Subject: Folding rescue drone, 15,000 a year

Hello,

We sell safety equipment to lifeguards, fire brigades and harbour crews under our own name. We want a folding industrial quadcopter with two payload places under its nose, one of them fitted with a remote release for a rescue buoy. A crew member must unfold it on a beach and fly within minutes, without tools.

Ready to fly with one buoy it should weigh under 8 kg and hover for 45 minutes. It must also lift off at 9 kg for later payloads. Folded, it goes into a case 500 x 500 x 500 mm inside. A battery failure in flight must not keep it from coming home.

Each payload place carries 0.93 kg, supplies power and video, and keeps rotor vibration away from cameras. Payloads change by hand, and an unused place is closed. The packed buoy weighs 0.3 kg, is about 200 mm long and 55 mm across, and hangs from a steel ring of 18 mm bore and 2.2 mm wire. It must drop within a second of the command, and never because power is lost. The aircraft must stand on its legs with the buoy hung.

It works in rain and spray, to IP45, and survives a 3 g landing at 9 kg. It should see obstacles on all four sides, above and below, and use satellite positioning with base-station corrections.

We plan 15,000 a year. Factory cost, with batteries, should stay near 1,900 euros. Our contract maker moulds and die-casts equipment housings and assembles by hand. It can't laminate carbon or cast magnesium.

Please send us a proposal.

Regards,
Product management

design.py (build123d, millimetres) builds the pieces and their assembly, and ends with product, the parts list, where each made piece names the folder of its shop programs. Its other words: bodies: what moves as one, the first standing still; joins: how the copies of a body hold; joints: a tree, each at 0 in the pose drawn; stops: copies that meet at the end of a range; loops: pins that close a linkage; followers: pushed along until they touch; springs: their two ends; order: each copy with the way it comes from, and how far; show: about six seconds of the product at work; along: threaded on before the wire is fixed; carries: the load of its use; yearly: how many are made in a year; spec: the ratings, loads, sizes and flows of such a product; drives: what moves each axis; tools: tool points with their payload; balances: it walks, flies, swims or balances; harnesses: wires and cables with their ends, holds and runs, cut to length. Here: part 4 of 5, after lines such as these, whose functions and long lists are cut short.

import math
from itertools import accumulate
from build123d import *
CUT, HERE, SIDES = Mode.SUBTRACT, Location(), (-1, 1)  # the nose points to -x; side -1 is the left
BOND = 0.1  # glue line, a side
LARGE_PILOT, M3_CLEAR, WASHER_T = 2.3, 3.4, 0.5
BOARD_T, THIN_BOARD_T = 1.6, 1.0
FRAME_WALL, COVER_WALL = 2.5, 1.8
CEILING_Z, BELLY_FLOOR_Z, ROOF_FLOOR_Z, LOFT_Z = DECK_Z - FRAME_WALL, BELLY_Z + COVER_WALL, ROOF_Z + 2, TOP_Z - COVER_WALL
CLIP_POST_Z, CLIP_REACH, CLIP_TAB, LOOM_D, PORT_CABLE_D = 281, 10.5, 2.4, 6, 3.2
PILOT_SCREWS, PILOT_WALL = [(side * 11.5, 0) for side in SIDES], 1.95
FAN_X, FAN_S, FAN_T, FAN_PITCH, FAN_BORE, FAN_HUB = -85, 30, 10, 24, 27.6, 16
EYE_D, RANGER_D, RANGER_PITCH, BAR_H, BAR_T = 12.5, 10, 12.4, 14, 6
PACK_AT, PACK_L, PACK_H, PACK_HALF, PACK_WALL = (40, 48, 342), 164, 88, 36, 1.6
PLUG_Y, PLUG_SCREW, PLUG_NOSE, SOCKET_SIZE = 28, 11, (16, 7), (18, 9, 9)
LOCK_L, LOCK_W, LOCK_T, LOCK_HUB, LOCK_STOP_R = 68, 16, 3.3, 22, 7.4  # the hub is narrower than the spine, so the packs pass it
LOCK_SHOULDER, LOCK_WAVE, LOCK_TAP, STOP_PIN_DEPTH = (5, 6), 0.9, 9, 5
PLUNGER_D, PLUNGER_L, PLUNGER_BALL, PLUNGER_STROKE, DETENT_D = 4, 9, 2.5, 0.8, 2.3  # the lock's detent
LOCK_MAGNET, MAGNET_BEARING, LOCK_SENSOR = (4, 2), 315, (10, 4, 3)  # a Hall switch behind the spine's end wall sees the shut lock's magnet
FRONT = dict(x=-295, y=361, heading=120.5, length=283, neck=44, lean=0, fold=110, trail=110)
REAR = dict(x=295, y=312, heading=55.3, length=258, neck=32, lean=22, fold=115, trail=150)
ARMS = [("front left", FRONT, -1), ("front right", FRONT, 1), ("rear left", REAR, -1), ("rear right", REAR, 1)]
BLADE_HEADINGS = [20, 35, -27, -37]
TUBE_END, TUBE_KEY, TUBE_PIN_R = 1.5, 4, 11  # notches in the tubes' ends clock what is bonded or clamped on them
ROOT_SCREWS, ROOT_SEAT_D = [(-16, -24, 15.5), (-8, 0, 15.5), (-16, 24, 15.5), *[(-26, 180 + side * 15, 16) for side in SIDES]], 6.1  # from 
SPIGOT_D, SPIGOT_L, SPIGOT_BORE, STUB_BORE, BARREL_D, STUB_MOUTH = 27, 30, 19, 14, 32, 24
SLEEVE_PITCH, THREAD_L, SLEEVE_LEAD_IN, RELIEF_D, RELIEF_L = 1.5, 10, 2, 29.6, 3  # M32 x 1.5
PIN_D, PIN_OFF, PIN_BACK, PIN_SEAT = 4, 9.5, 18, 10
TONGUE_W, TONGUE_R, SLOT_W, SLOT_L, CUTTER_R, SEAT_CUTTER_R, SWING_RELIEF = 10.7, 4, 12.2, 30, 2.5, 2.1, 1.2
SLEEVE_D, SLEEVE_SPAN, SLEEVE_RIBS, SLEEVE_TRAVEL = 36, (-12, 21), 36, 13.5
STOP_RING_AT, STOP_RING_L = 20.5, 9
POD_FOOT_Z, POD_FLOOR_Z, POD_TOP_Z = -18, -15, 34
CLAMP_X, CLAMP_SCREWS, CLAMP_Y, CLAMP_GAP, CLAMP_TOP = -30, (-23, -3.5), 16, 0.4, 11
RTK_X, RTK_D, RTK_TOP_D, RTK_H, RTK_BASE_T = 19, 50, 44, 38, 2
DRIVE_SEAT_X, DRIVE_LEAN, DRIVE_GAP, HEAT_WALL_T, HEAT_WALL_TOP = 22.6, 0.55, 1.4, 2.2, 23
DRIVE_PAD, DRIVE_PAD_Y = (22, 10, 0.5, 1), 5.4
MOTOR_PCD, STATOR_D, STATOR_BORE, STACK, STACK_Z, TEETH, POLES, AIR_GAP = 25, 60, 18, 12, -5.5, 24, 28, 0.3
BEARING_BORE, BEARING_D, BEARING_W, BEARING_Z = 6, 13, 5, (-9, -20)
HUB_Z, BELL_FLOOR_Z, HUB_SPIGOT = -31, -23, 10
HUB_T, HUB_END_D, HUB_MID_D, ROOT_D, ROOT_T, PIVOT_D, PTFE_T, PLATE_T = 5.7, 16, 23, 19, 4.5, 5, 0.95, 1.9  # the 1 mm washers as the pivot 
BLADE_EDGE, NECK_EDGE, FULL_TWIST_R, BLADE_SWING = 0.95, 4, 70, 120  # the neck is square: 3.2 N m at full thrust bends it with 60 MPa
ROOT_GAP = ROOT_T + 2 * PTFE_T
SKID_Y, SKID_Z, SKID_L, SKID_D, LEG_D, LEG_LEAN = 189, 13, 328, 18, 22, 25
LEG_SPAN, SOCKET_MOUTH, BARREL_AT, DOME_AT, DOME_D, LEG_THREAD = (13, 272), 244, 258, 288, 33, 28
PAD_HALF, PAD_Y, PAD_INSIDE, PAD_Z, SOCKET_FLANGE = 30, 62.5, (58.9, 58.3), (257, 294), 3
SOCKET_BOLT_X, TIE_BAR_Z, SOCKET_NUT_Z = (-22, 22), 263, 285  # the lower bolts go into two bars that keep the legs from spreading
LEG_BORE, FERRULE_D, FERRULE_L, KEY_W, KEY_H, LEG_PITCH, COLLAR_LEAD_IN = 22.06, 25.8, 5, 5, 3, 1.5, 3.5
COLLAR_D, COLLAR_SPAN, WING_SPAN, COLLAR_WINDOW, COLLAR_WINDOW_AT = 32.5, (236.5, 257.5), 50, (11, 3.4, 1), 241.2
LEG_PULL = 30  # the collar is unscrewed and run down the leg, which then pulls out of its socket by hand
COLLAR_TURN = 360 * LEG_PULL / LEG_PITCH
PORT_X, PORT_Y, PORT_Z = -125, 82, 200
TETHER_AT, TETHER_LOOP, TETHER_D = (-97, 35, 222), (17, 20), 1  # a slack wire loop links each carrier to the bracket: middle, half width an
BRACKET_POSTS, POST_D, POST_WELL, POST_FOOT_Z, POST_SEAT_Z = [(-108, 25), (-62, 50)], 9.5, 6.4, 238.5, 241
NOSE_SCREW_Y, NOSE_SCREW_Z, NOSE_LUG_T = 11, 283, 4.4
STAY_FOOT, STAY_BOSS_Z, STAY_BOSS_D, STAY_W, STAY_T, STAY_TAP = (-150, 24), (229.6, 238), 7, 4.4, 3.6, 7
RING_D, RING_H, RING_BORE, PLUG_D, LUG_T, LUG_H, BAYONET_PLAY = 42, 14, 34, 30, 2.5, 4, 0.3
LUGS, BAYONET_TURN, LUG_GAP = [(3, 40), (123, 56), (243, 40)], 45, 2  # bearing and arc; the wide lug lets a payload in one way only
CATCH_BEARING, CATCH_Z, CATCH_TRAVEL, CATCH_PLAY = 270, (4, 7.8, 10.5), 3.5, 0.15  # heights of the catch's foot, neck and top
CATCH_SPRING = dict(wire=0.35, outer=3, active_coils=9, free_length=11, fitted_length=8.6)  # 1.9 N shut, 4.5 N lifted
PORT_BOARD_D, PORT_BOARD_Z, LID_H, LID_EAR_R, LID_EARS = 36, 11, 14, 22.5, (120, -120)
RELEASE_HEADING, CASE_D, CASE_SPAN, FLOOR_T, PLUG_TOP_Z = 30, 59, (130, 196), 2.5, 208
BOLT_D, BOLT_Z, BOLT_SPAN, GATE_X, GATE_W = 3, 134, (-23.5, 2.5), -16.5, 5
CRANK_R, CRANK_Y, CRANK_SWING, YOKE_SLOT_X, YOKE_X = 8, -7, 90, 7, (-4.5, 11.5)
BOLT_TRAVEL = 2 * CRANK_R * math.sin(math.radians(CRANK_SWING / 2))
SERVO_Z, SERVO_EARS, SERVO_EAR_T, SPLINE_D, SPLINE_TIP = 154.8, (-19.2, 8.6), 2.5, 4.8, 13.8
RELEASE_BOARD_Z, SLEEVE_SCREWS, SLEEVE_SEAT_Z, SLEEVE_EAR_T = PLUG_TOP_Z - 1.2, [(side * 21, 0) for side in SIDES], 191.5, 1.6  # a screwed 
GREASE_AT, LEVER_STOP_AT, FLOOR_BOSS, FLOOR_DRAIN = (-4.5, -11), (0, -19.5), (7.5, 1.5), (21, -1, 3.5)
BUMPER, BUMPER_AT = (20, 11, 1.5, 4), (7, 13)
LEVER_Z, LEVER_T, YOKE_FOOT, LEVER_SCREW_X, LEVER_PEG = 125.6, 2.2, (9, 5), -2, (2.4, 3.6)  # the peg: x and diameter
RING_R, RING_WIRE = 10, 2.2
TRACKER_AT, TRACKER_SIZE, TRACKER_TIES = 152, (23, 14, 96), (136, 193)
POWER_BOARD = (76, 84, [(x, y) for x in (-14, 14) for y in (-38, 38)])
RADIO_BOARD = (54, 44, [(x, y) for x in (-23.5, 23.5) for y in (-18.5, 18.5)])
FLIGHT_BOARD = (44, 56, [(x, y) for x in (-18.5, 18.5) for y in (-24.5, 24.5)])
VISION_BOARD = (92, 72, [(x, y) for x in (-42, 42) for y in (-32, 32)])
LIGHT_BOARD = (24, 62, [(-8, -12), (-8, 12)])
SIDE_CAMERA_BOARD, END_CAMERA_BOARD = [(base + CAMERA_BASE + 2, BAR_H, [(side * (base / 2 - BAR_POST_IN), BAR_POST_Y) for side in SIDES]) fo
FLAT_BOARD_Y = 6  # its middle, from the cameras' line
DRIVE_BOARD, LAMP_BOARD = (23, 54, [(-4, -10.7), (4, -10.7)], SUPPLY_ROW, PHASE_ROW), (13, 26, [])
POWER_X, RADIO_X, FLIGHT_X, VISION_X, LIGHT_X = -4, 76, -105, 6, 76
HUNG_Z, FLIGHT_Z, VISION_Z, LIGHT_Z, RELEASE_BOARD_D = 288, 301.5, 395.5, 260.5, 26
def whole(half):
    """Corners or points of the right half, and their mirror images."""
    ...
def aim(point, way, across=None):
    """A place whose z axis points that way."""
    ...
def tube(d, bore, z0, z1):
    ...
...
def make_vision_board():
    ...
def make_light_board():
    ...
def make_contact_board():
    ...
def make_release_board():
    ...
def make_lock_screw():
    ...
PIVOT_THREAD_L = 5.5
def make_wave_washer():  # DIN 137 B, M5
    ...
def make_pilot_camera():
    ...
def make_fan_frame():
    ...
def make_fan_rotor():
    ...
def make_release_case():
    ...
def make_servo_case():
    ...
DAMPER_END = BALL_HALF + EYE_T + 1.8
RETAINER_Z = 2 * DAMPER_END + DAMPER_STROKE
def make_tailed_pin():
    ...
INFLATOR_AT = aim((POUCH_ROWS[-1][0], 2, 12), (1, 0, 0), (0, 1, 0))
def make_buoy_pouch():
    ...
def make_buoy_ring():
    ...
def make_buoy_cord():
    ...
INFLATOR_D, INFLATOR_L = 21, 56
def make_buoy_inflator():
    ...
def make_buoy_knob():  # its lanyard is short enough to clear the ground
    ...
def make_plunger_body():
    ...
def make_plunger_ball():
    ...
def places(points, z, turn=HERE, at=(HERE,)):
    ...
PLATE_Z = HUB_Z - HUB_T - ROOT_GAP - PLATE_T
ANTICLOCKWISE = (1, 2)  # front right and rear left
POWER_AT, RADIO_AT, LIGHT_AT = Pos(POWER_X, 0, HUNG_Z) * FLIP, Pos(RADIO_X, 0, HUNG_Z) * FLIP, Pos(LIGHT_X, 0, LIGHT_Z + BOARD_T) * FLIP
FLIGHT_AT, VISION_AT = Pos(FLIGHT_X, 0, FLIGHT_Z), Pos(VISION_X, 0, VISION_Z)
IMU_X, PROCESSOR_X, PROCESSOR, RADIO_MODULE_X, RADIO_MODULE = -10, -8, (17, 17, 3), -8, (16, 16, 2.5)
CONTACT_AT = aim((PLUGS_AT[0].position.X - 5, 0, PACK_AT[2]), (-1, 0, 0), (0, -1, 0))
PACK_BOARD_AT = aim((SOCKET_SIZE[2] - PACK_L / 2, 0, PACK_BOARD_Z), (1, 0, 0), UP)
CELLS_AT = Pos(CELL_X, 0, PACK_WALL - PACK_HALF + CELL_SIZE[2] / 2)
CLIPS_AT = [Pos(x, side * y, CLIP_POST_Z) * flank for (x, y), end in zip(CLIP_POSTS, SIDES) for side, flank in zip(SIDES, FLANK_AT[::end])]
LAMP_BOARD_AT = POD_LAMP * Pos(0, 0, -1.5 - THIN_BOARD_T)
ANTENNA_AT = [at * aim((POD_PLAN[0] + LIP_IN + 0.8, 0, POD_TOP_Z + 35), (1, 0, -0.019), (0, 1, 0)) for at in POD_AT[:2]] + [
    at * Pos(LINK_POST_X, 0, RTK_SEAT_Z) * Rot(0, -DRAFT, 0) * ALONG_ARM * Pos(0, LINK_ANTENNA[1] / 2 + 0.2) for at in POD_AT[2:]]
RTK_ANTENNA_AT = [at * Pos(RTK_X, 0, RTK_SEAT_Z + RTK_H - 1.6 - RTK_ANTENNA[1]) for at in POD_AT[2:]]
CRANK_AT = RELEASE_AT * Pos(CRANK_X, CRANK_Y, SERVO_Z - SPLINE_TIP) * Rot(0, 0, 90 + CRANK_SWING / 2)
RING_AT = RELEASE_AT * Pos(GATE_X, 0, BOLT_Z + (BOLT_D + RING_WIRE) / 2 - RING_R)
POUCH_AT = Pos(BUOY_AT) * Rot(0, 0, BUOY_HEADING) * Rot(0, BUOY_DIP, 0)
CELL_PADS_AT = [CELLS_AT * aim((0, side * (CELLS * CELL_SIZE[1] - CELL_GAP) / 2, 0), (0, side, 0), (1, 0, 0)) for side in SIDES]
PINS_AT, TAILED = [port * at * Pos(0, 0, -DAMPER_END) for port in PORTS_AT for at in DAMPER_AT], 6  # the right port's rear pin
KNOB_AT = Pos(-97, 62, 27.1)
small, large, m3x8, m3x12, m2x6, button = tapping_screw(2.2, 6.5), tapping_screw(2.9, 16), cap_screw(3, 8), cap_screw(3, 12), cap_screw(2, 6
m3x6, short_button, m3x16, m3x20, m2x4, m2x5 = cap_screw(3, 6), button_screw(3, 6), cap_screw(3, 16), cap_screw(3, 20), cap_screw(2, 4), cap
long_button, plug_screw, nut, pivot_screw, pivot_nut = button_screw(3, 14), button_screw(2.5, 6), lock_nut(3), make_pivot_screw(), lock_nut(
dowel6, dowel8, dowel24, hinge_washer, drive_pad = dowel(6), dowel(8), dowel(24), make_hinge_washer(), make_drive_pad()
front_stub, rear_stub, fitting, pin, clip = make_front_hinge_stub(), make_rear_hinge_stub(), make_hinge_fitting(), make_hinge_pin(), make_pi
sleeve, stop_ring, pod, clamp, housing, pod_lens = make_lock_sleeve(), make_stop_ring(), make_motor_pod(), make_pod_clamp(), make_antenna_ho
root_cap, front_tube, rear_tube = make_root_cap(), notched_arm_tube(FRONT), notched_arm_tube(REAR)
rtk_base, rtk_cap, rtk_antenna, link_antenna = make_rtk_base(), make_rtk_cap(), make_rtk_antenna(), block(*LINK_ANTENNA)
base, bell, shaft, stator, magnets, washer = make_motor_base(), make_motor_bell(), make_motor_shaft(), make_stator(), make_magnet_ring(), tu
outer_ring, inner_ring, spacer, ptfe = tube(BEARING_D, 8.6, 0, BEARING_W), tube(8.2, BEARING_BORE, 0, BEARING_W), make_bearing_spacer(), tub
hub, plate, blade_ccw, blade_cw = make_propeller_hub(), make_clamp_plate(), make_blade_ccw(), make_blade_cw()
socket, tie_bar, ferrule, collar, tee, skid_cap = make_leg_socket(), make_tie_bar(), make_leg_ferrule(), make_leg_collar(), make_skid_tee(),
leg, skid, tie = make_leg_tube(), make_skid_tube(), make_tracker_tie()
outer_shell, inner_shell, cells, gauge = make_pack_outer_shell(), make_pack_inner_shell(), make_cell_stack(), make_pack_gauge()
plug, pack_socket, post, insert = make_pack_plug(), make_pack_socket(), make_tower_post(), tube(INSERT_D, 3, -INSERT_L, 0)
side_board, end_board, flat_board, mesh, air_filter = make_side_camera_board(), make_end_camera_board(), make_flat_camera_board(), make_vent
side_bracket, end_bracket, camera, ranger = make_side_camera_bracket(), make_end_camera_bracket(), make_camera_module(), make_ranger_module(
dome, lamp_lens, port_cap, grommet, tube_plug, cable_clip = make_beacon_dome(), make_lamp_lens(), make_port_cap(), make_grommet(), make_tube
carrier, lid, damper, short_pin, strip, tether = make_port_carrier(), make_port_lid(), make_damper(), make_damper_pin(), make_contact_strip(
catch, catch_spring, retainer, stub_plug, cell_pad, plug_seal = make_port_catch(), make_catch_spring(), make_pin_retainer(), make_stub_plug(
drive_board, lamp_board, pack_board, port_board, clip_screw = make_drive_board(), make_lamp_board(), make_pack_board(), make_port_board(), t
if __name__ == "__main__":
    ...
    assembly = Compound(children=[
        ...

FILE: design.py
        *[at * side_board for at in places(AXIS, BAR_BACK, at=SIDE_BARS_AT)],  # Side camera board
        *[at * end_board for at in places(AXIS, BAR_BACK, at=END_BARS_AT)],  # End camera board
        *[at * flat_board for at in places([(0, FLAT_BOARD_Y)], BAR_BACK, at=FLAT_BARS_AT)],  # Flat camera board
        *[at * SHELF * side_bracket for at in SIDE_BARS_AT],  # Side camera bracket
        *[at * SHELF * end_bracket for at in END_BARS_AT],  # End camera bracket
        *[at * Pos(side * base / 2, 0) * camera for at, _, base, _ in BARS for side in SIDES],  # Camera module
        *[at * Pos(0, shift) * ranger for at, _, _, shift in BARS],  # Ranger module
        *[at * m2x5 for at in places(SIDE_CAMERA_BOARD[2], -BAR_T, at=SIDE_BARS_AT) + places(END_CAMERA_BOARD[2], -BAR_T, at=END_BARS_AT)],  # Camera screw
        *[at * m2x5 for at in places(PILOT_SCREWS, PILOT_WALL, at=[PILOT_CAMERA_AT])],  # Pilot screw
        *[at * small for at in places(BAR_FEET, VISION_Z + BOARD_T) + places(FLAT_BAR_SCREWS, -BAR_T - BOARD_T, FLIP, FLAT_BARS_AT)],  # Bar screw
        PILOT_CAMERA_AT * make_pilot_camera(),  # Pilot camera-1
        Pos(FAN_X, 0, ROOF_FLOOR_Z) * make_fan_frame(),  # Fan frame-1
        Pos(FAN_X, 0, ROOF_FLOOR_Z) * make_fan_rotor(),  # Fan rotor-1
        *[at * large for at in places(FAN_SCREWS, ROOF_FLOOR_Z + FAN_T)],  # Fan screw
        POWER_AT * make_power_board(),  # Power board-1
        RADIO_AT * make_radio_board(),  # Radio board-1
        RADIO_AT * Pos(RADIO_MODULE_X, 0, BOARD_T) * block(*RADIO_MODULE),  # Radio module-1
        RADIO_AT * Pos(RADIO_MODULE_X, 0, BOARD_T + RADIO_MODULE[2]) * make_radio_heat_sink(),  # Radio heat sink-1
        FLIGHT_AT * make_flight_board(),  # Flight board-1
        VISION_AT * make_vision_board(),  # Vision board-1
        LIGHT_AT * make_light_board(),  # Light board-1
        CONTACT_AT * make_contact_board(),  # Contact board-1
        *[at * small for board, place in ((POWER_BOARD, POWER_AT), (RADIO_BOARD, RADIO_AT), (FLIGHT_BOARD, FLIGHT_AT), (VISION_BOARD, VISION_AT), (LIGHT_BOARD, Pos(LIGHT_X, 0, LIGHT_Z)))
          for at in places(board[2], BOARD_T, at=[place])],  # Board screw
        FLIGHT_AT * Pos(IMU_X, 0, BOARD_T) * make_imu_pad(),  # IMU pad-1
        FLIGHT_AT * Pos(IMU_X, 0, BOARD_T + IMU_PAD_T) * block(*IMU_SIZE, 2),  # Inertial module-1
        VISION_AT * Pos(PROCESSOR_X, 0, BOARD_T) * block(*PROCESSOR),  # Vision processor-1
        VISION_AT * Pos(PROCESSOR_X, 0, BOARD_T + PROCESSOR[2]) * make_heat_sink(),  # Heat sink-1
        *[at * plug for at in PLUGS_AT],  # Pack plug
        *[at * plug_screw for at in places([(side * PLUG_SCREW, 0) for side in SIDES], COVER_WALL, at=PLUGS_AT)],  # Plug screw
        *[at * plug_seal for at in places(AXIS, COVER_WALL, at=PLUGS_AT)],  # Plug seal
        *[at * outer_shell for at in PACKS_AT],  # Pack outer shell
        *[at * inner_shell for at in PACKS_AT],  # Pack inner shell
        *[at * CELLS_AT * cells for at in PACKS_AT],  # Cell stack
        *[at * place * cell_pad for at in PACKS_AT for place in CELL_PADS_AT],  # Cell pad
        *[at * PACK_BOARD_AT * pack_board for at in PACKS_AT],  # Pack board
        *[at * PACK_SOCKET * pack_socket for at in PACKS_AT],  # Pack socket
        *[at * GAUGE * gauge for at in PACKS_AT],  # Pack gauge
        LOCK_AT * make_battery_lock(),  # Battery lock-1
        LOCK_AT * Pos(0, 0, LOCK_SHOULDER[1] - LOCK_WAVE) * make_wave_washer(),  # Lock wave washer-1
        LOCK_AT * make_lock_screw(),  # Lock screw-1
        LOCK_AT * Pos(0, LOCK_STOP_R, -STOP_PIN_DEPTH) * dowel8,  # Lock stop pin-1
        PLUNGER_AT * make_plunger_body(),  # Lock plunger-1
        PLUNGER_AT * make_plunger_ball(),  # Plunger ball-1
        LOCK_AT * Pos(*MAGNET_POINT, BOND) * tube(LOCK_MAGNET[0], 0, 0, LOCK_MAGNET[1]),  # Lock magnet-1
        LOCK_SENSOR_AT * block(*LOCK_SENSOR),  # Lock sensor-1
        *[at * root_cap for at in STUB_AT],  # Root cap
        *[at * seat * short_button for at in STUB_AT for seat in ROOT_SCREW_AT],  # Root screw
        *[at * front_stub for at in HINGE_AT[:2]],  # Front hinge stub
        *[at * rear_stub for at in HINGE_AT[2:]],  # Rear hinge stub
        *[at * PIN_AT * Pos(0, 0, PIN_SEAT) * pin for at in HINGE_AT],  # Hinge pin
        *[at * PIN_AT * Pos(0, 0, PIN_SEAT - CLIP_AT - CLIP_T) * clip for at in HINGE_AT],  # Pin clip
        *[at * fitting for at in HINGE_AT],  # Hinge fitting
        *[at * PIN_AT * face * Pos(0, 0, TONGUE_W / 2) * hinge_washer for at in HINGE_AT for face in (HERE, FLIP)],  # Hinge washer
        *[at * Pos(-TUBE_PIN_R, 0, 0.2) * dowel8 for at in HINGE_AT],  # Tube pin
        *[at * sleeve for at in HINGE_AT],  # Lock sleeve
        *[at * Pos(0, 0, STOP_RING_AT) * stop_ring for at in HINGE_AT],  # Stop ring
        *[at * front_tube for at in HINGE_AT[:2]],  # Front arm tube
        *[at * rear_tube for at in HINGE_AT[2:]],  # Rear arm tube
        *[at * ALONG_ARM * tube_plug for at in POD_AT],  # Tube plug
        *[at * Pos(STUB_PLUG_X, 0) * SPIGOT_AT * stub_plug for at in STUB_AT],  # Stub plug
        *[at * cable_clip for at in CLIPS_AT],  # Cable clip
        *[at * clip_screw for at in places(AXIS, -CLIP_TAB, FLIP, CLIPS_AT)],  # Clip screw
        *[at * pod for at in POD_AT],  # Motor pod
        *[at * clamp for at in POD_AT],  # Pod clamp
        *[at * m3x16 for at in places(CLAMP_POINTS, CLAMP_TOP, at=POD_AT)],  # Clamp screw
        *[at * DRIVE_AT * drive_board for at in POD_AT],  # Drive board
        *[at * DRIVE_AT * Pos(0, DRIVE_PAD_Y, -DRIVE_GAP) * drive_pad for at in POD_AT],  # Drive pad
        *[at * m2x5 for pod_at in POD_AT for at in places(DRIVE_BOARD[2], BOARD_T, at=[pod_at * DRIVE_AT])],  # Drive screw
        *[at * LAMP_BOARD_AT * lamp_board for at in POD_AT],  # Lamp board
        *[at * POD_LAMP * pod_lens for at in POD_AT[:2]],  # Front pod lens
        *[at * POD_LAMP * pod_lens for at in POD_AT[2:]],  # Rear pod lens
        *[at * housing for at in POD_AT[:2]],  # Antenna housing
        *[at * rtk_base for at in POD_AT[2:]],  # RTK base
        *[at * Pos(RTK_X, 0, RTK_SEAT_Z) * rtk_cap for at in POD_AT[2:]],  # RTK cap
        *[at * rtk_antenna for at in RTK_ANTENNA_AT],  # RTK antenna
        *[at * link_antenna for at in ANTENNA_AT],  # Link antenna
        *[at * place * small for at in POD_AT for place in LIP_SCREW_AT],  # Housing screw
        *[at * base for at in MOTOR_AT],  # Motor base
        *[at * m3x8 for at in places(MOTOR_SCREWS, POD_FLOOR_Z, at=POD_AT)],  # Motor screw
        *[at * stator for at in MOTOR_AT],  # Stator
        *[at * Pos(0, 0, z) * outer_ring for at in MOTOR_AT for z in BEARING_Z],  # Bearing outer ring
        *[at * Pos(0, 0, z) * inner_ring for at in MOTOR_AT for z in BEARING_Z],  # Bearing inner ring
        *[at * Pos(0, 0, BEARING_Z[1] + BEARING_W) * spacer for at in MOTOR_AT],  # Bearing spacer
        *[at * bell for at in ROTOR_AT],  # Motor bell
        *[at * magnets for at in ROTOR_AT],  # Magnet ring
        *[at * shaft for at in ROTOR_AT],  # Motor shaft
        *[at * washer for at in places(AXIS, BEARING_Z[0] + BEARING_W, at=ROTOR_AT)],  # Shaft washer
        *[at * m3x6 for at in places(AXIS, BEARING_Z[0] + BEARING_W + WASHER_T, at=ROTOR_AT)],  # Shaft screw
        *[at * hub for at in places(AXIS, HUB_Z, at=ROTOR_AT)],  # Propeller hub
        *[at * plate for at in places(AXIS, PLATE_Z, at=ROTOR_AT)],  # Clamp plate
        *[at * m3x20 for at in places(HUB_SCREWS, PLATE_Z, FLIP, ROTOR_AT)],  # Hub screw
        *[at * pivot_screw for at in places(PIVOTS[::-1], HUB_Z, FLIP, ROTOR_AT)],  # Pivot screw
        *[at * pivot_nut for at in places(PIVOTS[::-1], HUB_Z, at=ROTOR_AT)],  # Pivot nut
        *[at * Pos(0, 0, z) * ptfe for at in PIVOT_AT for z in (PTFE_T + ROOT_T, 0)],  # Blade washer
        *[at * blade_ccw for at in places(AXIS, ROOT_GAP / 2, at=PIVOT_AT[2:6])],  # Blade CCW
        *[at * blade_cw for at in places(AXIS, ROOT_GAP / 2, at=PIVOT_AT[:2] + PIVOT_AT[6:])],  # Blade CW
        *[at * socket for at in FLANK_AT],  # Leg socket
        *[flank * at * Pos(0, 0, SOCKET_FLANGE) * m3x12 for flank in FLANK_AT for at in SOCKET_BOLT_AT],  # Socket bolt
        *[flank * aim((x, pad_inside(SOCKET_NUT_Z), SOCKET_NUT_Z), (0, -1, -0.016), (1, 0, 0)) * nut for flank in FLANK_AT for x in SOCKET_BOLT_X],  # Socket nut
        *[aim((x, -TIE_BAR_L / 2, TIE_BAR_Z), (0, 1, 0), (1, 0, 0)) * tie_bar for x in SOCKET_BOLT_X],  # Tie bar
        *[at * leg for at in LEG_AT],  # Leg tube
        *[at * Pos(0, 0, SOCKET_MOUTH) * ferrule for at in LEG_AT],  # Leg ferrule
        *[at * Pos(0, 0, SOCKET_MOUTH) * FERRULE_PIN_AT * Pos(0, 0, -12) * dowel24 for at in LEG_AT],  # Ferrule pin
        *[at * collar for at in LEG_AT],  # Leg collar
        *[at * tee for at in LEG_AT],  # Skid tee
        *[at * skid for at in LEG_AT],  # Skid tube
        *[at * Pos(0, 0, SKID_D / 2 - 2.5) * dowel6 for at in LEG_AT],  # Skid pin
        *[at * end * Pos(0, 0, SKID_L / 2) * skid_cap for at in LEG_AT for end in SKID_ENDS],  # Skid cap
        LEG * Pos(0, -(LEG_D + TRACKER_SIZE[1]) / 2, TRACKER_AT - TRACKER_SIZE[2] / 2) * block(*TRACKER_SIZE, 3.2),  # Tracker-1
        *[LEG * Pos(0, 0, z) * tie for z in TRACKER_TIES],  # Tracker tie
        HERE * make_payload_bracket(),  # Payload bracket-1
        *[at * m3x16 for at in places(whole(BRACKET_POSTS), POST_SEAT_Z, FLIP)],  # Bracket screw

        STAY_AT * make_nose_stay(),  # Nose stay-1
        *[at * long_button for at in places(whole([STAY_FOOT]), STAY_BOSS_Z[0], FLIP)],  # Stay screw
        *[at * Pos(0, 0, NOSE_LUG_T + 0.05) * m3x8 for at in NOSE_SCREW_AT],  # Nose bolt
        *[at * Pos(0, 0, 0.05) * insert for at in NOSE_SCREW_AT],  # Nose insert
        *[port * at * damper for port in PORTS_AT for at in DAMPER_AT],  # Damper
        *[at * short_pin for at in PINS_AT[:TAILED] + PINS_AT[TAILED + 1:]],  # Damper pin
        PINS_AT[TAILED] * make_tailed_pin(),  # Tailed pin-1
        *[port * at * Pos(0, 0, RETAINER_Z - DAMPER_END) * retainer for port in PORTS_AT for at in DAMPER_AT],  # Pin retainer
        *[at * carrier for at in PORTS_AT],  # Port carrier
        *[Pos(point) * tether for point in whole([TETHER_AT])[::-1]],  # Tether
        *[at * CATCH_AT * catch for at in PORTS_AT],  # Port catch
        *[at * CATCH_AT * CATCH_SPRING_AT * catch_spring for at in PORTS_AT],  # Catch spring
        *[at * port_board for at in places(AXIS, PORT_BOARD_Z, at=PORTS_AT)],  # Port board
        *[at * strip for at in places(AXIS, PORT_BOARD_Z, at=PORTS_AT)],  # Contact strip
        *[at * lid for at in places(AXIS, RING_H, at=PORTS_AT)],  # Port lid
        *[at * m2x6 for at in places(LID_POINTS, RING_H + 2, at=PORTS_AT)],  # Lid screw
        PORTS_AT[0] * make_dust_cap(),  # Dust cap-1
        Pos(PORT_X, PORT_Y) * make_release_head(),  # Release head-1
        Pos(PORT_X, PORT_Y, RELEASE_BOARD_Z) * FLIP * make_release_board(),  # Release board-1
        Pos(PORT_X, PORT_Y) * make_board_retainer(),  # Board retainer-1
        *[at * m2x5 for at in places(SLEEVE_SCREWS, SLEEVE_SEAT_Z - SLEEVE_EAR_T, FLIP, [Pos(PORT_X, PORT_Y)])],  # Retainer screw
        RELEASE_AT * make_release_case(),  # Release case-1
        RELEASE_AT * make_release_floor(),  # Release floor-1
        *[RELEASE_AT * at * m2x4 for at in CASE_SCREW_AT],  # Case screw
        RELEASE_AT * SERVO_AT * make_servo_case(),  # Servo case-1
        RELEASE_AT * SERVO_AT * tube(SPLINE_D, 2, 8.8, SPLINE_TIP),  # Servo output-1
        *[at * m2x6 for at in places(SERVO_POSTS, SERVO_Z, at=[RELEASE_AT])],  # Servo screw
        CRANK_AT * make_release_crank(),  # Release crank-1
        CRANK_AT * Pos(0, 0, -2) * FLIP * m2x6,  # Crank screw-1
        RELEASE_AT * make_release_yoke(),  # Release yoke-1
        RELEASE_AT * BOLT_AT * make_release_bolt(),  # Release bolt-1
        RELEASE_AT * make_release_lever(),  # Release lever-1
        RELEASE_AT * Pos(LEVER_SCREW_X, 0, LEVER_Z - LEVER_T) * FLIP * small,  # Lever screw-1
        RELEASE_AT * Pos(*LEVER_STOP_AT, FLOOR_BOSS_Z) * FLIP * m3x6,  # Lever stop-1
        RELEASE_AT * Pos(*GREASE_AT, FLOOR_BOSS_Z) * FLIP * short_button,  # Grease screw-1
        RELEASE_AT * Pos(*BUMPER_AT, CASE_SPAN[0] - FLOOR_T) * Rot(0, 0, -RELEASE_HEADING) * FLIP * make_release_bumper(),  # Release bumper-1
        RING_AT * Rot(0, 90, 0) * make_buoy_ring(),  # Buoy ring-1
        RING_AT * Pos(0, 0, -RING_R - 0.1) * make_buoy_cord(),  # Buoy cord-1
        POUCH_AT * make_buoy_pouch(),  # Buoy pouch-1
        POUCH_AT * INFLATOR_AT * make_buoy_inflator(),  # Buoy inflator-1
        POUCH_AT * INFLATOR_AT * tube(INFLATOR_D - 1, 0, INFLATOR_L, INFLATOR_L + 3),  # Inflator cap-1
        POUCH_AT * INFLATOR_AT * Pos(-10, -16) * block(12, 9, 14, 2),  # Inflator lever-1
        KNOB_AT * make_buoy_knob(),  # Buoy knob-1
    ])


def spot(at, x=0, y=0, z=0):
    return [round(v, 3) for v in (at * Pos(x, y, z)).position]


def way(at, x=0, y=0, z=1):
    return [round(v, 5) for v in ((at * Pos(x, y, z)).position - at.position).normalized()]


def named(name, count=1, batch=0):
    """A batch of a piece's copies."""
    return [f"{name}-{batch * count + k + 1}" for k in range(count)]


def paired(name, k):
    """Arm k's copy of a piece that differs front and rear."""
    return f"{'Front' if k < 2 else 'Rear'} {name}-{k % 2 + 1}"


def blades(k):
    return named("Blade CCW", 2, k - 1) if k in ANTICLOCKWISE else named("Blade CW", 2, k // 3)


def put(copies, source=None, travel=30, **more):
    return {"put": [copies] if isinstance(copies, str) else copies, **({"from": list(source), "travel": travel} if source else {}), **more}


def group(name, *steps):
    return {"group": name, "steps": list(steps)}


def thread(d, pitch, start, end, male=False):
    return {"male": male, "d": d, "pitch": pitch, "from": list(start), "to": list(end)}


def made(material, finish, *names):
    return {name: {"folder": name.lower().replace(" ", "_"), "material": material, "finish": finish} for name in names}


def bought(what, material, finish, grams, **more):
    return {"bought": what, "material": material, "finish": finish, "grams": grams, **more}


def standard(what, *names, finish="blackened steel"):
    return {name: {"bought": what, "finish": finish} for name in names}


GREY, PACK_GREY, BLACK, PAINT, CARBON = "#4d5356 plastic", "#3f464c plastic", "#1f2224 plastic", "#222527 paint", "#26292b plastic"
MOTOR = "frameless brushless outrunner motor 6012, 24 slots, 28 poles, 110 KV, 52.8 V, 10 A rated, 15 A peak"  # 0.087 N m an ampere
PLUNGER = "ball plunger M4 x 9, slot, steel, 4 to 9 N"
SERVO, FAN, BUOY = "hobby servo micro 16 g, digital, metal gears, 5 V, 0.3 N m", "brushless fan motor, axial, 30 x 30 x 10, 5 V 0.7 W", "self-inflating rescue buoy, packed, 16 g CO2"
PIECES = {
    **made("PA6-GF30", GREY, "Frame", "Root cap"),
    **made("PC-ABS", GREY, "Belly cover", "Nose tower", "Roof tray", "Top cover"),
    **made("PC-ABS V0", PACK_GREY, "Pack outer shell", "Pack inner shell"),
    **made("PC", "#2e3337 plastic", "Antenna housing", "RTK base", "RTK cap", "Port lid", "Dust cap"),
    **made("PA6-GF30", BLACK, "Battery lock", "Lock sleeve", "Stop ring", "Leg ferrule", "Leg collar", "Skid tee"),
    **made("PA6-GF30", BLACK, "Blade CCW", "Blade CW"),
    **made("acetal (POM)", BLACK, "Release yoke", "Release crank", "Board retainer", "Damper pin", "Tailed pin", "Port catch"),
    **made("rubber CR", "black rubber", "Hinge washer", "Release bumper"),
    **made("PC", "clear", "Lamp lens", "Beacon dome"),
    "Front pod lens": {"folder": "pod_lens", "material": "PC", "finish": "#f0a39c plastic"},
    "Rear pod lens": {"folder": "pod_lens", "material": "PC", "finish": "#d9dde0 plastic"},
    **made("silicone", "black rubber", "Damper", "Tube plug", "Stub plug"),
    **made("silicone", GREY, "Port cap", "Drive pad"),
    **made("rubber EPDM", "black rubber", "Skid cap"),
    **made("foam", "dark grey plastic", "IMU pad", "Roof gasket", "Air filter", "Cell pad", "Plug seal"),
    **made("aluminium A380", PAINT, "Spine", "Motor pod", "Pod clamp"),
    **made("aluminium A380", PAINT, "Leg socket", "Propeller hub", "Payload bracket", "Nose stay", "Port carrier", "Release head"),
    **made("aluminium A380", "aluminium", "Release floor", "Release lever", "Side camera bracket", "End camera bracket"),
    **made("aluminium 6061-T6", "black anodised", "Front hinge stub", "Rear hinge stub", "Hinge fitting", "Motor base", "Motor bell"),
    **made("aluminium 6061-T6", "aluminium", "Tower post", "Tie bar"),
    **made("brass C360", "brass", "Bearing spacer"),
    **made("aluminium 5052-H32", "dark grey anodised", "Clamp plate"),
    **made("aluminium 6063-T6", "black anodised", "Heat sink", "Radio heat sink"),
    **made("stainless steel 304", "stainless steel", "Hinge pin", "Release bolt", "Catch spring"),
    **made("stainless steel 420", "stainless steel", "Motor shaft"),
    **made("FR4", "green plastic", *[f"{name} board" for name in "Power Radio Flight Vision Light Contact Pack Drive Lamp Port Release".split()]),
    **made("FR4", "green plastic", "Side camera board", "End camera board", "Flat camera board"),
    # every screw that goes into metal takes medium thread lock
    **standard("TAPPING 2.2x6.5", "Belly screw", "Top screw", "Bar screw", "Board screw", "Housing screw"),
    **standard("TAPPING 2.2x6.5", "Lever screw", finish="stainless steel"),
    **standard("TAPPING 3.5x9.5", "Clip screw"),
    **standard("TAPPING 2.9x16", "Fan screw"),
    **standard("ISO7380 M3x6", "Root screw"),
    **standard("ISO7380 M3x6", "Grease screw", finish="stainless steel"),
    **standard("ISO7380 M3x8", "Deck screw", "Roof screw"),
    **standard("ISO7380 M3x14", "Stay screw"),
    **standard("ISO7380 M2.5x6", "Plug screw"),
    **standard("ISO4762 M2x4", "Case screw"),
    **standard("ISO4762 M2x5", "Drive screw", "Camera screw", "Pilot screw", "Retainer screw"),
    **standard("ISO4762 M2x6", "Lid screw", "Servo screw", "Crank screw"),
    **standard("ISO4762 M3x6", "Shaft screw", "Lever stop"),
    **standard("ISO4762 M3x8", "Motor screw", "Nose bolt"),
    **standard("ISO4762 M3x12", "Socket bolt"),
    **standard("ISO4762 M3x16", "Clamp screw", "Bracket screw"),
    **standard("ISO4762 M3x20", "Hub screw"),
    **standard("ISO10511 M3", "Socket nut"),
    **standard("ISO10511 M4", "Pivot nut"),
    **standard("ISO7089 M3", "Shaft washer"),
    **standard("DIN6799 3.2", "Pin clip"),
    **standard("ISO2338 2x6", "Skid pin", finish="stainless steel"),
    **standard("ISO2338 2x8", "Lock stop pin", "Tube pin", finish="stainless steel"),
    **standard("ISO2338 2x24", "Ferrule pin", finish="stainless steel"),
    **standard("INSERT M3x4", "Insert", "Nose insert", finish="brass"),
    **standard("BEARING 686", "Bearing outer ring", "Bearing inner ring", finish="stainless steel"),
    "Lock screw": bought("shoulder screw 5 x 6, M4, 12.9", "alloy steel 12.9", "blackened steel", 3.4, threads=[thread(4, 0.7, (0, 0, -2), (0, 0, -8), True)]),
    "Pivot screw": bought("low-head shoulder screw 5 x 14, M4 x 5.5, 12.9", "alloy steel 12.9", "blackened steel", 3.6, threads=[thread(4, 0.7, (0, 0, 0), (0, 0, -PIVOT_THREAD_L), True)]),
    "Tether": bought("wire rope lanyard 1 x 130 with crimp sleeve", "stainless steel", "stainless steel", 0.9, flexible=True),
    "Pin retainer": bought("push-on retainer for a 3 mm shaft, 12 across", "stainless spring steel", "blackened steel", 0.3),
    "Lock wave washer": bought("wave spring washer DIN137 B 5.3 x 11 x 0.5, for M5", "spring steel", "bright steel", 0.286, flexible=True),
    "Blade washer": bought("ptfe washer M5, 5.3 x 15 x 1", "PTFE", "white plastic", 0.33),
    "Cable clip": bought("nylon P-clip 6 mm, 10 wide, M4, black", "pa6", "black plastic", 0.6, flexible=True),
    "Grommet": bought("rubber sleeve grommet 8 x 3.2 x 12 for a 1.8 mm panel", "rubber", "black rubber", 0.6),
    "Lock plunger": bought(PLUNGER, "mild steel", "blackened steel", 0.67, threads=[thread(PLUNGER_D, 0.7, (0, 0, -PLUNGER_L), (0, 0, 0), True)]),
    "Plunger ball": bought(PLUNGER, "hardened steel", "hardened steel", 0.064),
    "Lock magnet": bought("disc magnet 4 x 2, N42, nickel plated", "NdFeB", "bright steel", 0.19),
    "Lock sensor": bought("potted omnipolar Hall switch with leads, 10 x 4 x 3, sensing 2 from its tip, open drain, 25 mT on, 15 mT off, 3.3 V 5 mA", "epoxy", "black plastic", 0.3),
    "Front arm tube": bought("carbon tube 24 x 22, cut to 280.5, notched and drilled", "carbon fibre", CARBON, 31),
    "Rear arm tube": bought("carbon tube 24 x 22, cut to 255.5, notched and drilled", "carbon fibre", CARBON, 29),
    "Leg tube": bought("carbon tube 22 x 20, ground, cut to 259, notched and drilled", "carbon fibre", CARBON, 26),
    "Skid tube": bought("carbon tube 18 x 16, cut to 322 and drilled", "carbon fibre", CARBON, 27),
    "Release case": bought("carbon tube 59 x 57, cut to 66 and drilled", "carbon fibre", CARBON, 19),
    "Stator": bought(MOTOR, "copper on silicon steel", "copper", 160),
    "Magnet ring": bought(MOTOR, "steel and NdFeB", "blackened steel", 53),
    "Cell stack": bought("12 lithium polymer pouch cells in series with thermistor and 20 W warming foil with 55 C thermal cut-out, 46.2 V 7.07 Ah", "lithium polymer", "aluminium", 1420),
    "Pack plug": bought("blade battery plug, 6-way, 60 V 40 A", "PA and plated copper", "black plastic", 5, threads=[thread(2.5, 0.45, (side * PLUG_SCREW, 0, 0), (side * PLUG_SCREW, 0, -5)) for side in SIDES]),
    "Pack socket": bought("blade battery socket with floating contacts, 6-way, 60 V 40 A", "PA and plated copper", "black plastic", 4),
    "Pack gauge": bought("membrane key with four LEDs, common cathode, 5 V, 6-way lead", "PET", "#565d63 plastic", 1),
    "Camera module": bought("global-shutter camera module with lens, USB, 9 x 9, castellated, 5 V 0.3 W", "glass and PBT", "#0c0d10 plastic", 1.8),
    "Ranger module": bought("infrared time-of-flight ranger module, 8 m, USB, castellated, 5 V 0.2 W", "glass and PBT", "#0c0d10 plastic", 2.4),
    "Pilot camera": bought("camera module, 145 degrees, 5 V 0.5 W", "glass and aluminium", "#0c0d10 plastic", 9, threads=[thread(2, 0.4, (x, y, 0), (x, y, -4)) for x, y in PILOT_SCREWS]),
    "Inertial module": bought("twin inertial unit with barometers and compasses in a weighted case, 3.3 V 0.1 W", "aluminium", "aluminium", 16),
    "Vision processor": bought("vision processor module, 17 x 17, castellated, with lid, 5 V 3 W", "silicon", "aluminium", 3),
    "Radio module": bought("video and control radio module, 2.4 and 5.8 GHz, 16 x 16, castellated, 5 V 2.5 W", "silicon", "aluminium", 2),
    "Link antenna": bought("printed antenna, 2.4 and 5.8 GHz", "FR4", "black plastic", 1),
    "RTK antenna": bought("active multi-band GNSS patch antenna, 30 x 10, with SAW filter before its amplifier, on a 40 ground plane", "ceramic and copper", "#c9a679 plastic", 24),
    "Beacon LED": bought("white power LED on a 16 mm disc, 3 V 1 W", "aluminium", "white plastic", 1),
    "Power button": bought("sealed snap-in push switch, 12 mm, 24 V 0.1 A", "PA", "black plastic", 3),
    "Vent mesh": bought("woven vent mesh 15 x 28", "stainless steel", "black paint", 0.4),
    "Contact strip": bought("spring contact strip, 16-way, 1 A a contact", "plated copper", "gold", 1),
    "Fan frame": bought(FAN, "pbt, glass-filled", "black plastic", 5.2),
    "Fan rotor": bought(FAN, "pbt, glass-filled", "dark grey plastic", 3.6),
    "Servo case": bought(SERVO, "pa6, glass-filled", "black plastic", 15.3),
    "Servo output": bought(SERVO, "brass", "brass", 0.69, threads=[thread(2, 0.4, (0, 0, SPLINE_TIP), (0, 0, 8.8))]),
    "Tracker": bought("remote identification beacon, self-contained", "ABS", BLACK, 40),
    "Tracker tie": bought("cable tie 3.6 x 140", "nylon", BLACK, 0.6, flexible=True),
    "Buoy ring": bought("welded ring 18 x 2.2", "stainless steel", "stainless steel", 2, prop=True),
    "Buoy cord": bought("braided cord 3.5", "fabric", "#e8c81e plastic", 2, prop=True),
    "Buoy pouch": bought(BUOY, "fabric", "#d81e32 plastic", 200, prop=True),
    "Buoy inflator": bought(BUOY, "nylon", BLACK, 85, prop=True),
    "Inflator cap": bought(BUOY, "nylon", "#35d065 plastic", 2, prop=True),
    "Inflator lever": bought(BUOY, "nylon", "#e0a020 plastic", 2, prop=True),
    "Buoy knob": bought(BUOY, "nylon", "#e0283c plastic", 4, prop=True),
}
for stub_name in ("Front hinge stub", "Rear hinge stub"):
    PIECES[stub_name]["threads"] = [thread(BARREL_D, SLEEVE_PITCH, (0, 0, 0), (0, 0, -THREAD_L), True)]
PIECES["Lock sleeve"]["threads"] = [thread(BARREL_D, SLEEVE_PITCH, (0, 0, 1), (0, 0, -THREAD_L))]
PIECES["Leg socket"]["threads"] = [thread(LEG_THREAD, LEG_PITCH, spot(LEG, z=SOCKET_MOUTH), spot(LEG, z=BARREL_AT - 1.6 * LEG_PITCH), True)]
PIECES["Leg collar"]["threads"] = [thread(LEG_THREAD, LEG_PITCH, (0, 0, SOCKET_MOUTH), (0, 0, COLLAR_SPAN[1] - COLLAR_LEAD_IN))]

AFT, FORE = (1, 0, 0), (-1, 0, 0)
BUOY_COPIES = ["Buoy pouch-1", "Buoy inflator-1", "Inflator cap-1", "Inflator lever-1", "Buoy knob-1"]
BODIES = {"frame": ["Frame-1"], "lock": ["Battery lock-1", "Lock magnet-1"], "fan": ["Fan rotor-1"], "crank": ["Servo output-1", "Release crank-1", "Crank screw-1"],
          "bolt": ["Release yoke-1", "Release bolt-1", "Release lever-1", "Lever screw-1"], "buoy": ["Buoy ring-1", "Buoy cord-1", *BUOY_COPIES], "detent": ["Plunger ball-1"], "dust cap": ["Dust cap-1"],
          "release": [*[f"Release {part}-1" for part in ("head", "board", "case", "floor", "bumper")], "Servo case-1", "Lever stop-1", "Grease screw-1", "Board retainer-1",
                      *named("Retainer screw", 2), *named("Case screw", 3), *named("Servo screw", 2)]}
JOINTS = [
    {"name": "battery lock", "type": "hinge", "on": "frame", "moves": "lock", "at": spot(LOCK_AT), "axis": AFT, "range": [0, 90], "holds_by": ["Lock wave washer-1", "Battery lock-1"]},
    {"name": "lock detent", "type": "slide", "on": "frame", "moves": "detent", "at": spot(PLUNGER_AT), "axis": FORE, "range": [0, PLUNGER_STROKE]},
    {"name": "fan", "type": "hinge", "on": "frame", "moves": "fan", "at": [FAN_X, 0, ROOF_FLOOR_Z + FAN_T / 2], "axis": UP},
    {"name": "release", "type": "hinge", "on": "release", "moves": "crank", "at": spot(CRANK_AT), "axis": DOWN, "range": [0, CRANK_SWING]},
    {"name": "bolt", "type": "slide", "on": "release", "moves": "bolt", "at": spot(RELEASE_AT, z=BOLT_Z), "axis": way(RELEASE_AT, 1, 0, 0), "range": [0, BOLT_TRAVEL]},
    {"name": "drop", "type": "slide", "on": "release", "moves": "buoy", "at": spot(RING_AT), "axis": DOWN, "range": [0, 15], "loose": True, "after": {"release": CRANK_SWING}},  # a free fall
]
DRIVES = [{"joint": "release", "by": ["Servo case-1", "Servo output-1"], "rated": 0.1, "peak": 0.3, "speed": 375},  # dry, 0.93 kg drags the bolt with 10.6 N: 0.085 N m
          {"joint": "fan", "by": ["Fan frame-1", "Fan rotor-1"], "rated": 0.0003, "peak": 0.0006, "speed": 51000}]
STOPS = [{"joint": "battery lock", "at": at, "between": ["Battery lock-1", "Lock stop pin-1"]} for at in (0, 90)]
JOINS = [
    *[[copy, "Belly cover-1", "press"] for copy in named("Insert", 8)], *[[copy, "Frame-1", "press"] for copy in named("Nose insert", 2)],  # knurled and set hot
    *[[copy, "Belly cover-1", "glue"] for copy in named("Lamp lens", 2) + named("Vent mesh", 2) + ["Beacon dome-1"]],
    ["Beacon dome-2", "Top cover-1", "glue"], ["Beacon LED-1", "Beacon dome-2", "glue"], ["Power button-1", "Top cover-1", "snap"],
    ["Port cap-1", "Belly cover-1", "snap"], ["Port cap-2", "Top cover-1", "snap"],
    *[[copy, "Roof tray-1", "glue"] for copy in named("Air filter", 3) + ["Roof gasket-1"]], ["Air filter-4", "Belly cover-1", "glue"],
    ["IMU pad-1", "Flight board-1", "glue"], ["Inertial module-1", "IMU pad-1", "glue"],
    ["Vision processor-1", "Vision board-1", "solder"], ["Radio module-1", "Radio board-1", "solder"], ["Heat sink-1", "Vision processor-1", "glue"], ["Lock stop pin-1", "Spine-1", "press"],
    ["Radio heat sink-1", "Radio module-1", "glue"], *[[copy, "Nose tower-1", "glue"] for copy in named("Plug seal", 2)],
    ["Lock magnet-1", "Battery lock-1", "glue"], ["Lock sensor-1", "Spine-1", "glue"],
    ["Release case-1", "Release head-1", "glue"], ["Release bumper-1", "Release floor-1", "glue"], ["Release bolt-1", "Release yoke-1", "press"],
    ["Release crank-1", "Servo output-1", "press"],  # splined and screwed
    ["Buoy cord-1", "Buoy ring-1", "tie"], ["Buoy cord-1", "Buoy pouch-1", "tie"],
    *[[copy, other, "tie"] for copy in named("Tracker tie", 2) for other in ("Tracker-1", "Leg tube-2")],
]
ORDER = [put("Frame-1"), put(["Spine-1", *named("Tower post", 2)], UP), put(named("Deck screw", 5), DOWN), put("Lock stop pin-1", AFT),
         put(["Lock plunger-1", "Plunger ball-1"], AFT), put("Lock sensor-1", path=[[-3, 0, 0], [0, 20, 0]]),
         group("radio", put("Radio board-1"), put("Radio module-1", DOWN), put("Radio heat sink-1", DOWN)), put("@radio", DOWN), put("Power board-1", DOWN), put(named("Board screw", 8), DOWN)]
CLOSING, FITTING_OUT = [], []  # steps once the harnesses are in, and once the belly is shut
STOWED = []  # each arm's rotor and blades, turned so that the blades lie together, clear of the hull
for k, (name, arm, side) in enumerate(ARMS):
    hand = 1 if k in ANTICLOCKWISE else -1
    trail = side * arm["heading"] - fold_side(arm, side) * arm["trail"] - 90 * hand - BLADE_HEADINGS[k]
    STOWED.append({f"{name} rotor": hand * trail % 360, f"{name} blade 1": 90, f"{name} blade 2": -90, f"{name} sleeve.slide": SLEEVE_TRAVEL})

for k, (name, arm, side) in enumerate(ARMS):
    n, hinge, up, down, outward = k + 1, HINGE_AT[k], way(POD_AT[k]), way(POD_AT[k], z=-1), way(HINGE_AT[k])
    stub, arm_tube, lens, hand = paired("hinge stub", k), paired("arm tube", k), paired("pod lens", k), 1 if k in ANTICLOCKWISE else -1
    outers, inners, washers, grips = named("Bearing outer ring", 2, k), named("Bearing inner ring", 2, k), named("Blade washer", 4, k), named("Hinge washer", 2, k)
    mast = [f"Antenna housing-{n}"] if arm is FRONT else [f"RTK {part}-{n - 2}" for part in ("cap", "base", "antenna")]
    BODIES[f"{name} arm"] = [arm_tube, lens, *mast, *outers, *named("Clamp screw", 4, k), *named("Motor screw", 4, k), *named("Housing screw", 2, k), *grips, *named("Drive screw", 2, k), *[
        f"{piece}-{n}" for piece in ("Hinge fitting", "Tube pin", "Stop ring", "Tube plug", "Motor pod", "Pod clamp", "Drive board", "Drive pad", "Lamp board", "Link antenna", "Motor base", "Stator")]]
    BODIES[f"{name} sleeve"] = [f"Lock sleeve-{n}"]
    BODIES[f"{name} rotor"] = [*[f"{piece}-{n}" for piece in ("Motor bell", "Magnet ring", "Motor shaft", "Bearing spacer", "Shaft washer", "Shaft screw", "Propeller hub", "Clamp plate")],
                               *inners, *washers, *named("Hub screw", 2, k), *named("Pivot screw", 2, k), *named("Pivot nut", 2, k)]
    JOINTS += [
        {"name": f"{name} fold", "type": "hinge", "on": "frame", "moves": f"{name} arm", "at": spot(hinge * PIN_AT), "axis": way(hinge * PIN_AT), "range": [0, arm["fold"]],
         "after": {**STOWED[k], **({**STOWED[k + 2], f"{ARMS[k + 2][0]} fold": REAR["fold"]} if arm is FRONT else {})}, "holds_by": [grips[0], stub]},  # in flight the sleeve locks it
        {"name": f"{name} sleeve", "type": "turn-slide", "on": f"{name} arm", "moves": f"{name} sleeve", "at": spot(hinge), "axis": outward, "range": [0, SLEEVE_TRAVEL],
         "holds_by": "hand"},
        {"name": f"{name} rotor", "type": "hinge", "on": f"{name} arm", "moves": f"{name} rotor", "at": spot(MOTOR_AT[k], z=STACK_Z), "axis": way(POD_AT[k], z=hand)}]
    for b, copy in enumerate(blades(k)):
        BODIES[f"{name} blade {b + 1}"] = [copy]
        JOINTS.append({"name": f"{name} blade {b + 1}", "type": "hinge", "on": f"{name} rotor", "moves": f"{name} blade {b + 1}", "at": spot(PIVOT_AT[2 * k + b], z=ROOT_GAP / 2),
                       "axis": way(POD_AT[k], z=hand), "range": [-BLADE_SWING, BLADE_SWING], "holds_by": [washers[2 * b], copy]})
    DRIVES.append({"joint": f"{name} rotor", "by": [f"Stator-{n}", f"Magnet ring-{n}"], "rated": 0.87, "peak": 1.3, "speed": 27000})  # 0.78 hovers a nose-heavy 9 kg
    STOPS.append({"joint": f"{name} fold", "at": 0, "between": [f"Hinge fitting-{n}", stub]})
    JOINS += [[stub, "Frame-1", "glue"], [arm_tube, f"Hinge fitting-{n}", "glue"], [f"Stop ring-{n}", f"Hinge fitting-{n}", "glue"], [f"Pod clamp-{n}", arm_tube, "clamp"],
              [f"Drive pad-{n}", f"Motor pod-{n}", "glue"], [f"Tube pin-{n}", f"Hinge fitting-{n}", "press"], *[[grip, f"Hinge fitting-{n}", "glue"] for grip in grips],
              [lens, f"Motor pod-{n}", "glue"], [f"Lamp board-{n}", lens, "glue"], [f"Link antenna-{n}", mast[arm is REAR], "glue"],
              [f"Stator-{n}", f"Motor base-{n}", "glue"], [f"Magnet ring-{n}", f"Motor bell-{n}", "glue"], [f"Motor shaft-{n}", f"Motor bell-{n}", "press"], [f"Tube plug-{n}", arm_tube, "press"],
              [f"Stub plug-{n}", stub, "press"], *[[ring, f"Motor base-{n}", "press"] for ring in outers]]
    ORDER += [
        group(f"stub {n}", put(stub), put(f"Stub plug-{n}", way(hinge, z=-1))), put(f"@stub {n}", DOWN), put(f"Root cap-{n}", DOWN),
        *[put(screw, way(STUB_AT[k] * at)) for screw, at in zip(named("Root screw", len(ROOT_SCREWS), k), ROOT_SCREW_AT)],
        group(f"bell {n}", put(f"Motor bell-{n}"), put(f"Motor shaft-{n}", up), put(f"Magnet ring-{n}", up)),
        group(f"motor {n}", put(f"Motor base-{n}"), put([outers[1], inners[1]], down), put(f"Bearing spacer-{n}", up), put([outers[0], inners[0]], up), put(f"Stator-{n}", down),
              put(f"@bell {n}", down), put(f"Shaft washer-{n}", up), put(f"Shaft screw-{n}", up), put(f"Motor pod-{n}", up), put(named("Motor screw", 4, k), up, 60),
              put(f"Drive pad-{n}", up), put(f"Drive board-{n}", way(POD_AT[k] * DRIVE_AT, 0, 1, 0), 55), put(named("Drive screw", 2, k), way(POD_AT[k] * DRIVE_AT), 60)),
        group(f"arm {n}", put(f"Hinge fitting-{n}"), put(f"Tube pin-{n}", way(hinge, z=-1)), put(grips[0], way(hinge * PIN_AT)), put(grips[1], way(hinge * PIN_AT, z=-1)),
              put(f"Lock sleeve-{n}", outward, 50), put(f"Stop ring-{n}", outward), put(arm_tube, outward, 40), put(f"Tube plug-{n}", outward),
              put(f"@motor {n}", outward, 40), put(f"Pod clamp-{n}", up, 40), put(named("Clamp screw", 4, k), up, 45)),
        put(f"@arm {n}", outward, 40), put(f"Hinge pin-{n}", way(hinge * PIN_AT), 24), put(f"Pin clip-{n}", way(hinge, 1, 0, 0), 10),
        group(f"lamp {n}", put(lens), put(f"Lamp board-{n}", way(hinge, z=-1))), put(f"@lamp {n}", outward)]
    if arm is FRONT:
        CLOSING.append(group(f"mast {n}", put(mast[0]), put(f"Link antenna-{n}", down, 35)))
    else:
        JOINS += [[mast[0], mast[1], "weld"], [mast[2], mast[0], "glue"]]
        CLOSING += [group(f"dome {n}", put(mast[0]), put(mast[2], down, 45)), group(f"mast {n}", put(mast[1]), put(f"Link antenna-{n}", outward), put(f"@dome {n}", up))]
    CLOSING += [put(f"@mast {n}", up), *[put(screw, way(POD_AT[k] * at)) for screw, at in zip(named("Housing screw", 2, k), LIP_SCREW_AT)]]
    FITTING_OUT += [group(f"propeller {n}", put(f"Propeller hub-{n}"), put(washers[::2], down), put(blades(k), down), put(washers[1::2], down),
                          put(f"Clamp plate-{n}", down), put(named("Pivot screw", 2, k), down), put(named("Pivot nut", 2, k), up)), put(f"@propeller {n}", down), put(named("Hub screw", 2, k), down)]

CAMERA_BOARDS = [f"{kind} camera board-{k % 2 + 1}" for k, (_, kind, _, _) in enumerate(BARS)]
for k, ((at, kind, _, _), board) in enumerate(zip(BARS, CAMERA_BOARDS)):
    modules = [*named("Camera module", 2, k), f"Ranger module-{k + 1}"]
    JOINS += [[module, board, "solder"] for module in modules]
    mounting = [] if kind == "Flat" else [put(board.replace("board", "bracket"), way(at, z=-1)), put(named("Camera screw", 2, k), way(at))]
    ORDER.append(group(f"bar {k + 1}", put(board), put(modules, way(at)), *mounting))

ORDER += [
    put("Flight board-1", UP), put(named("Board screw", 4, 2), UP), put("IMU pad-1", UP), put("Inertial module-1", UP),
    group("contacts", put("Contact board-1"), put(named("Pack plug", 2), AFT)),
    group("tower", put("Nose tower-1"), put("@contacts", path=[[-20, 0, 0], [0, 0, 70]]), put(named("Plug screw", 4), AFT), put(named("Plug seal", 2), AFT),
          put("Pilot camera-1", path=[[10, 0, 0], [0, 0, 30]]), put(named("Pilot screw", 2), FORE)),
    put("@tower", UP, 100),
    group("roof", put("Roof tray-1"), *[put(f"@bar {k + 1}", path=[[3.6 * v for v in way(at, z=-1)], [0, 0, 25]]) for k, at in enumerate(WALL_BARS_AT)],
          put(named("Bar screw", 8), UP), put(["Fan frame-1", "Fan rotor-1"], UP), put(named("Fan screw", 2) + named("Air filter", 3) + ["Roof gasket-1"], UP)),
    put("@roof", UP), put(named("Roof screw", 5), UP),
    group("vision", put("Vision board-1"), put("Vision processor-1", UP), put("Heat sink-1", UP)), put("@vision", UP), put(named("Board screw", 4, 3), UP),
    put(named("Cable clip", 4), DOWN), put(named("Clip screw", 4), DOWN), *CLOSING,
    group("top", put("Top cover-1"), put("Beacon dome-2", DOWN), put("@bar 6", DOWN), put(["Beacon LED-1", *named("Bar screw", 2, 5)], DOWN), put(["Power button-1", "Port cap-2"], UP)),
    put("@top", UP), put(named("Top screw", 6), UP, 40),
    group("belly", put("Belly cover-1"), put([*named("Insert", 8), "Port cap-1", *named("Grommet", 2)], DOWN),
          put([*named("Lamp lens", 2), "Beacon dome-1", *named("Vent mesh", 2), "Air filter-4"], UP, 45), put("@bar 5", UP, 45), put("Light board-1", UP),
          put(named("Bar screw", 2, 4) + named("Board screw", 2, 8), UP, 40)),
]
PORT_STEPS, SPRINGS, PIN_COPIES = [], [], named("Damper pin", 7)
PIN_COPIES.insert(TAILED, "Tailed pin-1")

for k, side in enumerate(SIDES):
    n, along, back, outboard = k + 1, way(LEG_AT[k]), way(LEG_AT[k], z=-1), (0, side, 0)
    caps, dampers, pins, retainers, pads = named("Skid cap", 2, k), named("Damper", 4, k), PIN_COPIES[4 * k:4 * n], named("Pin retainer", 4, k), named("Cell pad", 2, k)
    payload, spring_at = ("dust cap", "release")[k], PORTS_AT[k] * CATCH_AT * CATCH_SPRING_AT
    BODIES[f"pack {n}"] = [*[f"Pack {part}-{n}" for part in ("inner shell", "outer shell", "board", "socket", "gauge")], f"Cell stack-{n}", *pads]
    BODIES[f"catch {n}"], BODIES[f"collar {n}"] = [f"Port catch-{n}"], [f"Leg collar-{n}"]
    BODIES[f"leg {n}"] = [*[f"{piece}-{n}" for piece in ("Leg tube", "Leg ferrule", "Ferrule pin", "Skid tee", "Skid tube", "Skid pin")], *caps, *["Tracker-1", *named("Tracker tie", 2)] * k]
    JOINTS += [
        {"name": f"collar {n}", "type": "screw", "on": "frame", "moves": f"collar {n}", "at": spot(LEG_AT[k], z=SOCKET_MOUTH), "axis": back, "pitch": LEG_PITCH, "range": [0, COLLAR_TURN],
         "comes_out": True, "holds_by": [f"Leg collar-{n}", f"Leg ferrule-{n}"]},
        {"name": f"leg {n}", "type": "slide", "on": "frame", "moves": f"leg {n}", "at": spot(LEG_AT[k], z=SOCKET_MOUTH), "axis": back, "range": [0, LEG_PULL], "comes_out": True, "lifted": True,
         "after": {f"collar {n}": COLLAR_TURN}},
        {"name": f"pack {n}", "type": "slide", "on": "frame", "moves": f"pack {n}", "at": spot(PACKS_AT[k]), "axis": AFT, "range": [0, PACK_L + 15], "comes_out": True, "after": {"battery lock": 90}},
        {"name": f"catch {n}", "type": "slide", "on": "frame", "moves": f"catch {n}", "at": spot(spring_at), "axis": UP, "range": [0, CATCH_TRAVEL]},
        {"name": f"bayonet {n}", "type": "hinge", "on": "frame", "moves": payload, "at": spot(PORTS_AT[k], z=LUG_T), "axis": UP, "range": [0, BAYONET_TURN + LUG_GAP],
         "after": {f"catch {n}": CATCH_TRAVEL}, "holds_by": [f"Port catch-{n}", BODIES[payload][0]]}]
    STOPS += [{"joint": f"leg {n}", "at": 0, "between": [f"Leg ferrule-{n}", f"Leg socket-{n}"]}, {"joint": f"collar {n}", "at": 0, "between": [f"Leg collar-{n}", f"Leg ferrule-{n}"]},
              {"joint": f"pack {n}", "at": 0, "between": [f"Pack inner shell-{n}", "Frame-1"]}, {"joint": f"bayonet {n}", "at": 0, "between": [BODIES[payload][0], f"Port carrier-{n}"]},
              *[{"joint": f"catch {n}", "at": at, "between": [f"Port catch-{n}", f"Port {part}-{n}"]} for at, part in ((0, "carrier"), (CATCH_TRAVEL, "lid"))]]
    SPRINGS.append({"copy": f"Catch spring-{n}", "from": [f"catch {n}", spot(spring_at)], "to": ["frame", spot(spring_at, z=CATCH_SPRING["fitted_length"])]})
    JOINS += [[f"Leg ferrule-{n}", f"Leg tube-{n}", "glue"], [f"Leg tube-{n}", f"Skid tee-{n}", "glue"], [f"Skid tube-{n}", f"Skid tee-{n}", "glue"], *[[cap, f"Skid tube-{n}", "press"] for cap in caps],
              [f"Pack outer shell-{n}", f"Pack inner shell-{n}", "weld"], [f"Cell stack-{n}", f"Pack inner shell-{n}", "glue"], [f"Pack socket-{n}", f"Pack inner shell-{n}", "glue"],
              [f"Pack socket-{n}", f"Pack board-{n}", "solder"], [f"Pack gauge-{n}", f"Pack outer shell-{n}", "glue"], [f"Pack plug-{n}", "Contact board-1", "solder"],
              [f"Contact strip-{n}", f"Port board-{n}", "solder"], *[[pin_copy, ball, "press"] for pin_copy, ball in zip(pins, dampers)],
              *[[copy, pin_copy, "press"] for copy, pin_copy in zip(retainers, pins)], *[[copy, f"Cell stack-{n}", "glue"] for copy in pads],
              [f"Ferrule pin-{n}", f"Leg ferrule-{n}", "glue"], [f"Skid pin-{n}", f"Skid tee-{n}", "glue"], [f"Tether-{n}", "Payload bracket-1", "tie"]]
    ORDER[1:1] = [put(f"Leg socket-{n}", outboard), put(named("Socket bolt", 2, 2 * k), outboard), put(named("Socket nut", 2, k), path=[[0, -8 * side, 0], [0, 0, -40]])]
    PORT_STEPS += [
        group(f"contacts {n}", put(f"Port board-{n}"), put(f"Contact strip-{n}", DOWN)),
        group(f"port {n}", put(f"Port carrier-{n}"), put(f"Port catch-{n}", UP), put(f"Catch spring-{n}", UP), put(f"@contacts {n}", UP),
              put(f"Port lid-{n}", UP), put(named("Lid screw", 2, k), UP)),
        *[put(ball, way(at, z=-1)) for ball, at in zip(dampers, DAMPER_AT)], put(f"@port {n}", DOWN, 50), *[put(pin_copy, way(at, z=-1), 40) for pin_copy, at in zip(pins, DAMPER_AT)],
        *[put(copy, way(at), 7) for copy, at in zip(retainers, DAMPER_AT)], put(f"Tether-{n}", in_place="threaded")]
    FITTING_OUT += [
        group(f"skid {n}", put(f"Skid tee-{n}"), put(f"Skid tube-{n}", AFT, 190), put(f"Skid pin-{n}", along, 40), put(caps[0], FORE), put(caps[1], AFT)),
        group(f"leg {n}", put(f"Leg tube-{n}"), put(f"Leg ferrule-{n}", along), put(f"Ferrule pin-{n}", AFT), put(f"Leg collar-{n}", back, 260), put(f"@skid {n}", back, 40)), put(f"@leg {n}", back),
        group(f"cells {n}", put(f"Cell stack-{n}"), *[put(copy, way(PACKS_AT[k] * at)) for copy, at in zip(pads, CELL_PADS_AT)]),
        group(f"guard {n}", put(f"Pack board-{n}"), put(f"Pack socket-{n}", FORE)),
        group(f"lid {n}", put(f"Pack outer shell-{n}"), put(f"Pack gauge-{n}", outboard)),
        group(f"pack {n}", put(f"Pack inner shell-{n}"), put(f"@guard {n}", path=[[5, 0, 0], [0, 45 * side, 0]]), put(f"@cells {n}", outboard, 60), put(f"@lid {n}", outboard, 40)),
        put(f"@pack {n}", AFT, 170)]

BAYONET = [{"turn": {"at": spot(at), "axis": UP, "angle": BAYONET_TURN}, "aside": {copy: [0, 0, CATCH_TRAVEL]}} for at, copy in zip(PORTS_AT, named("Port catch", 2))]
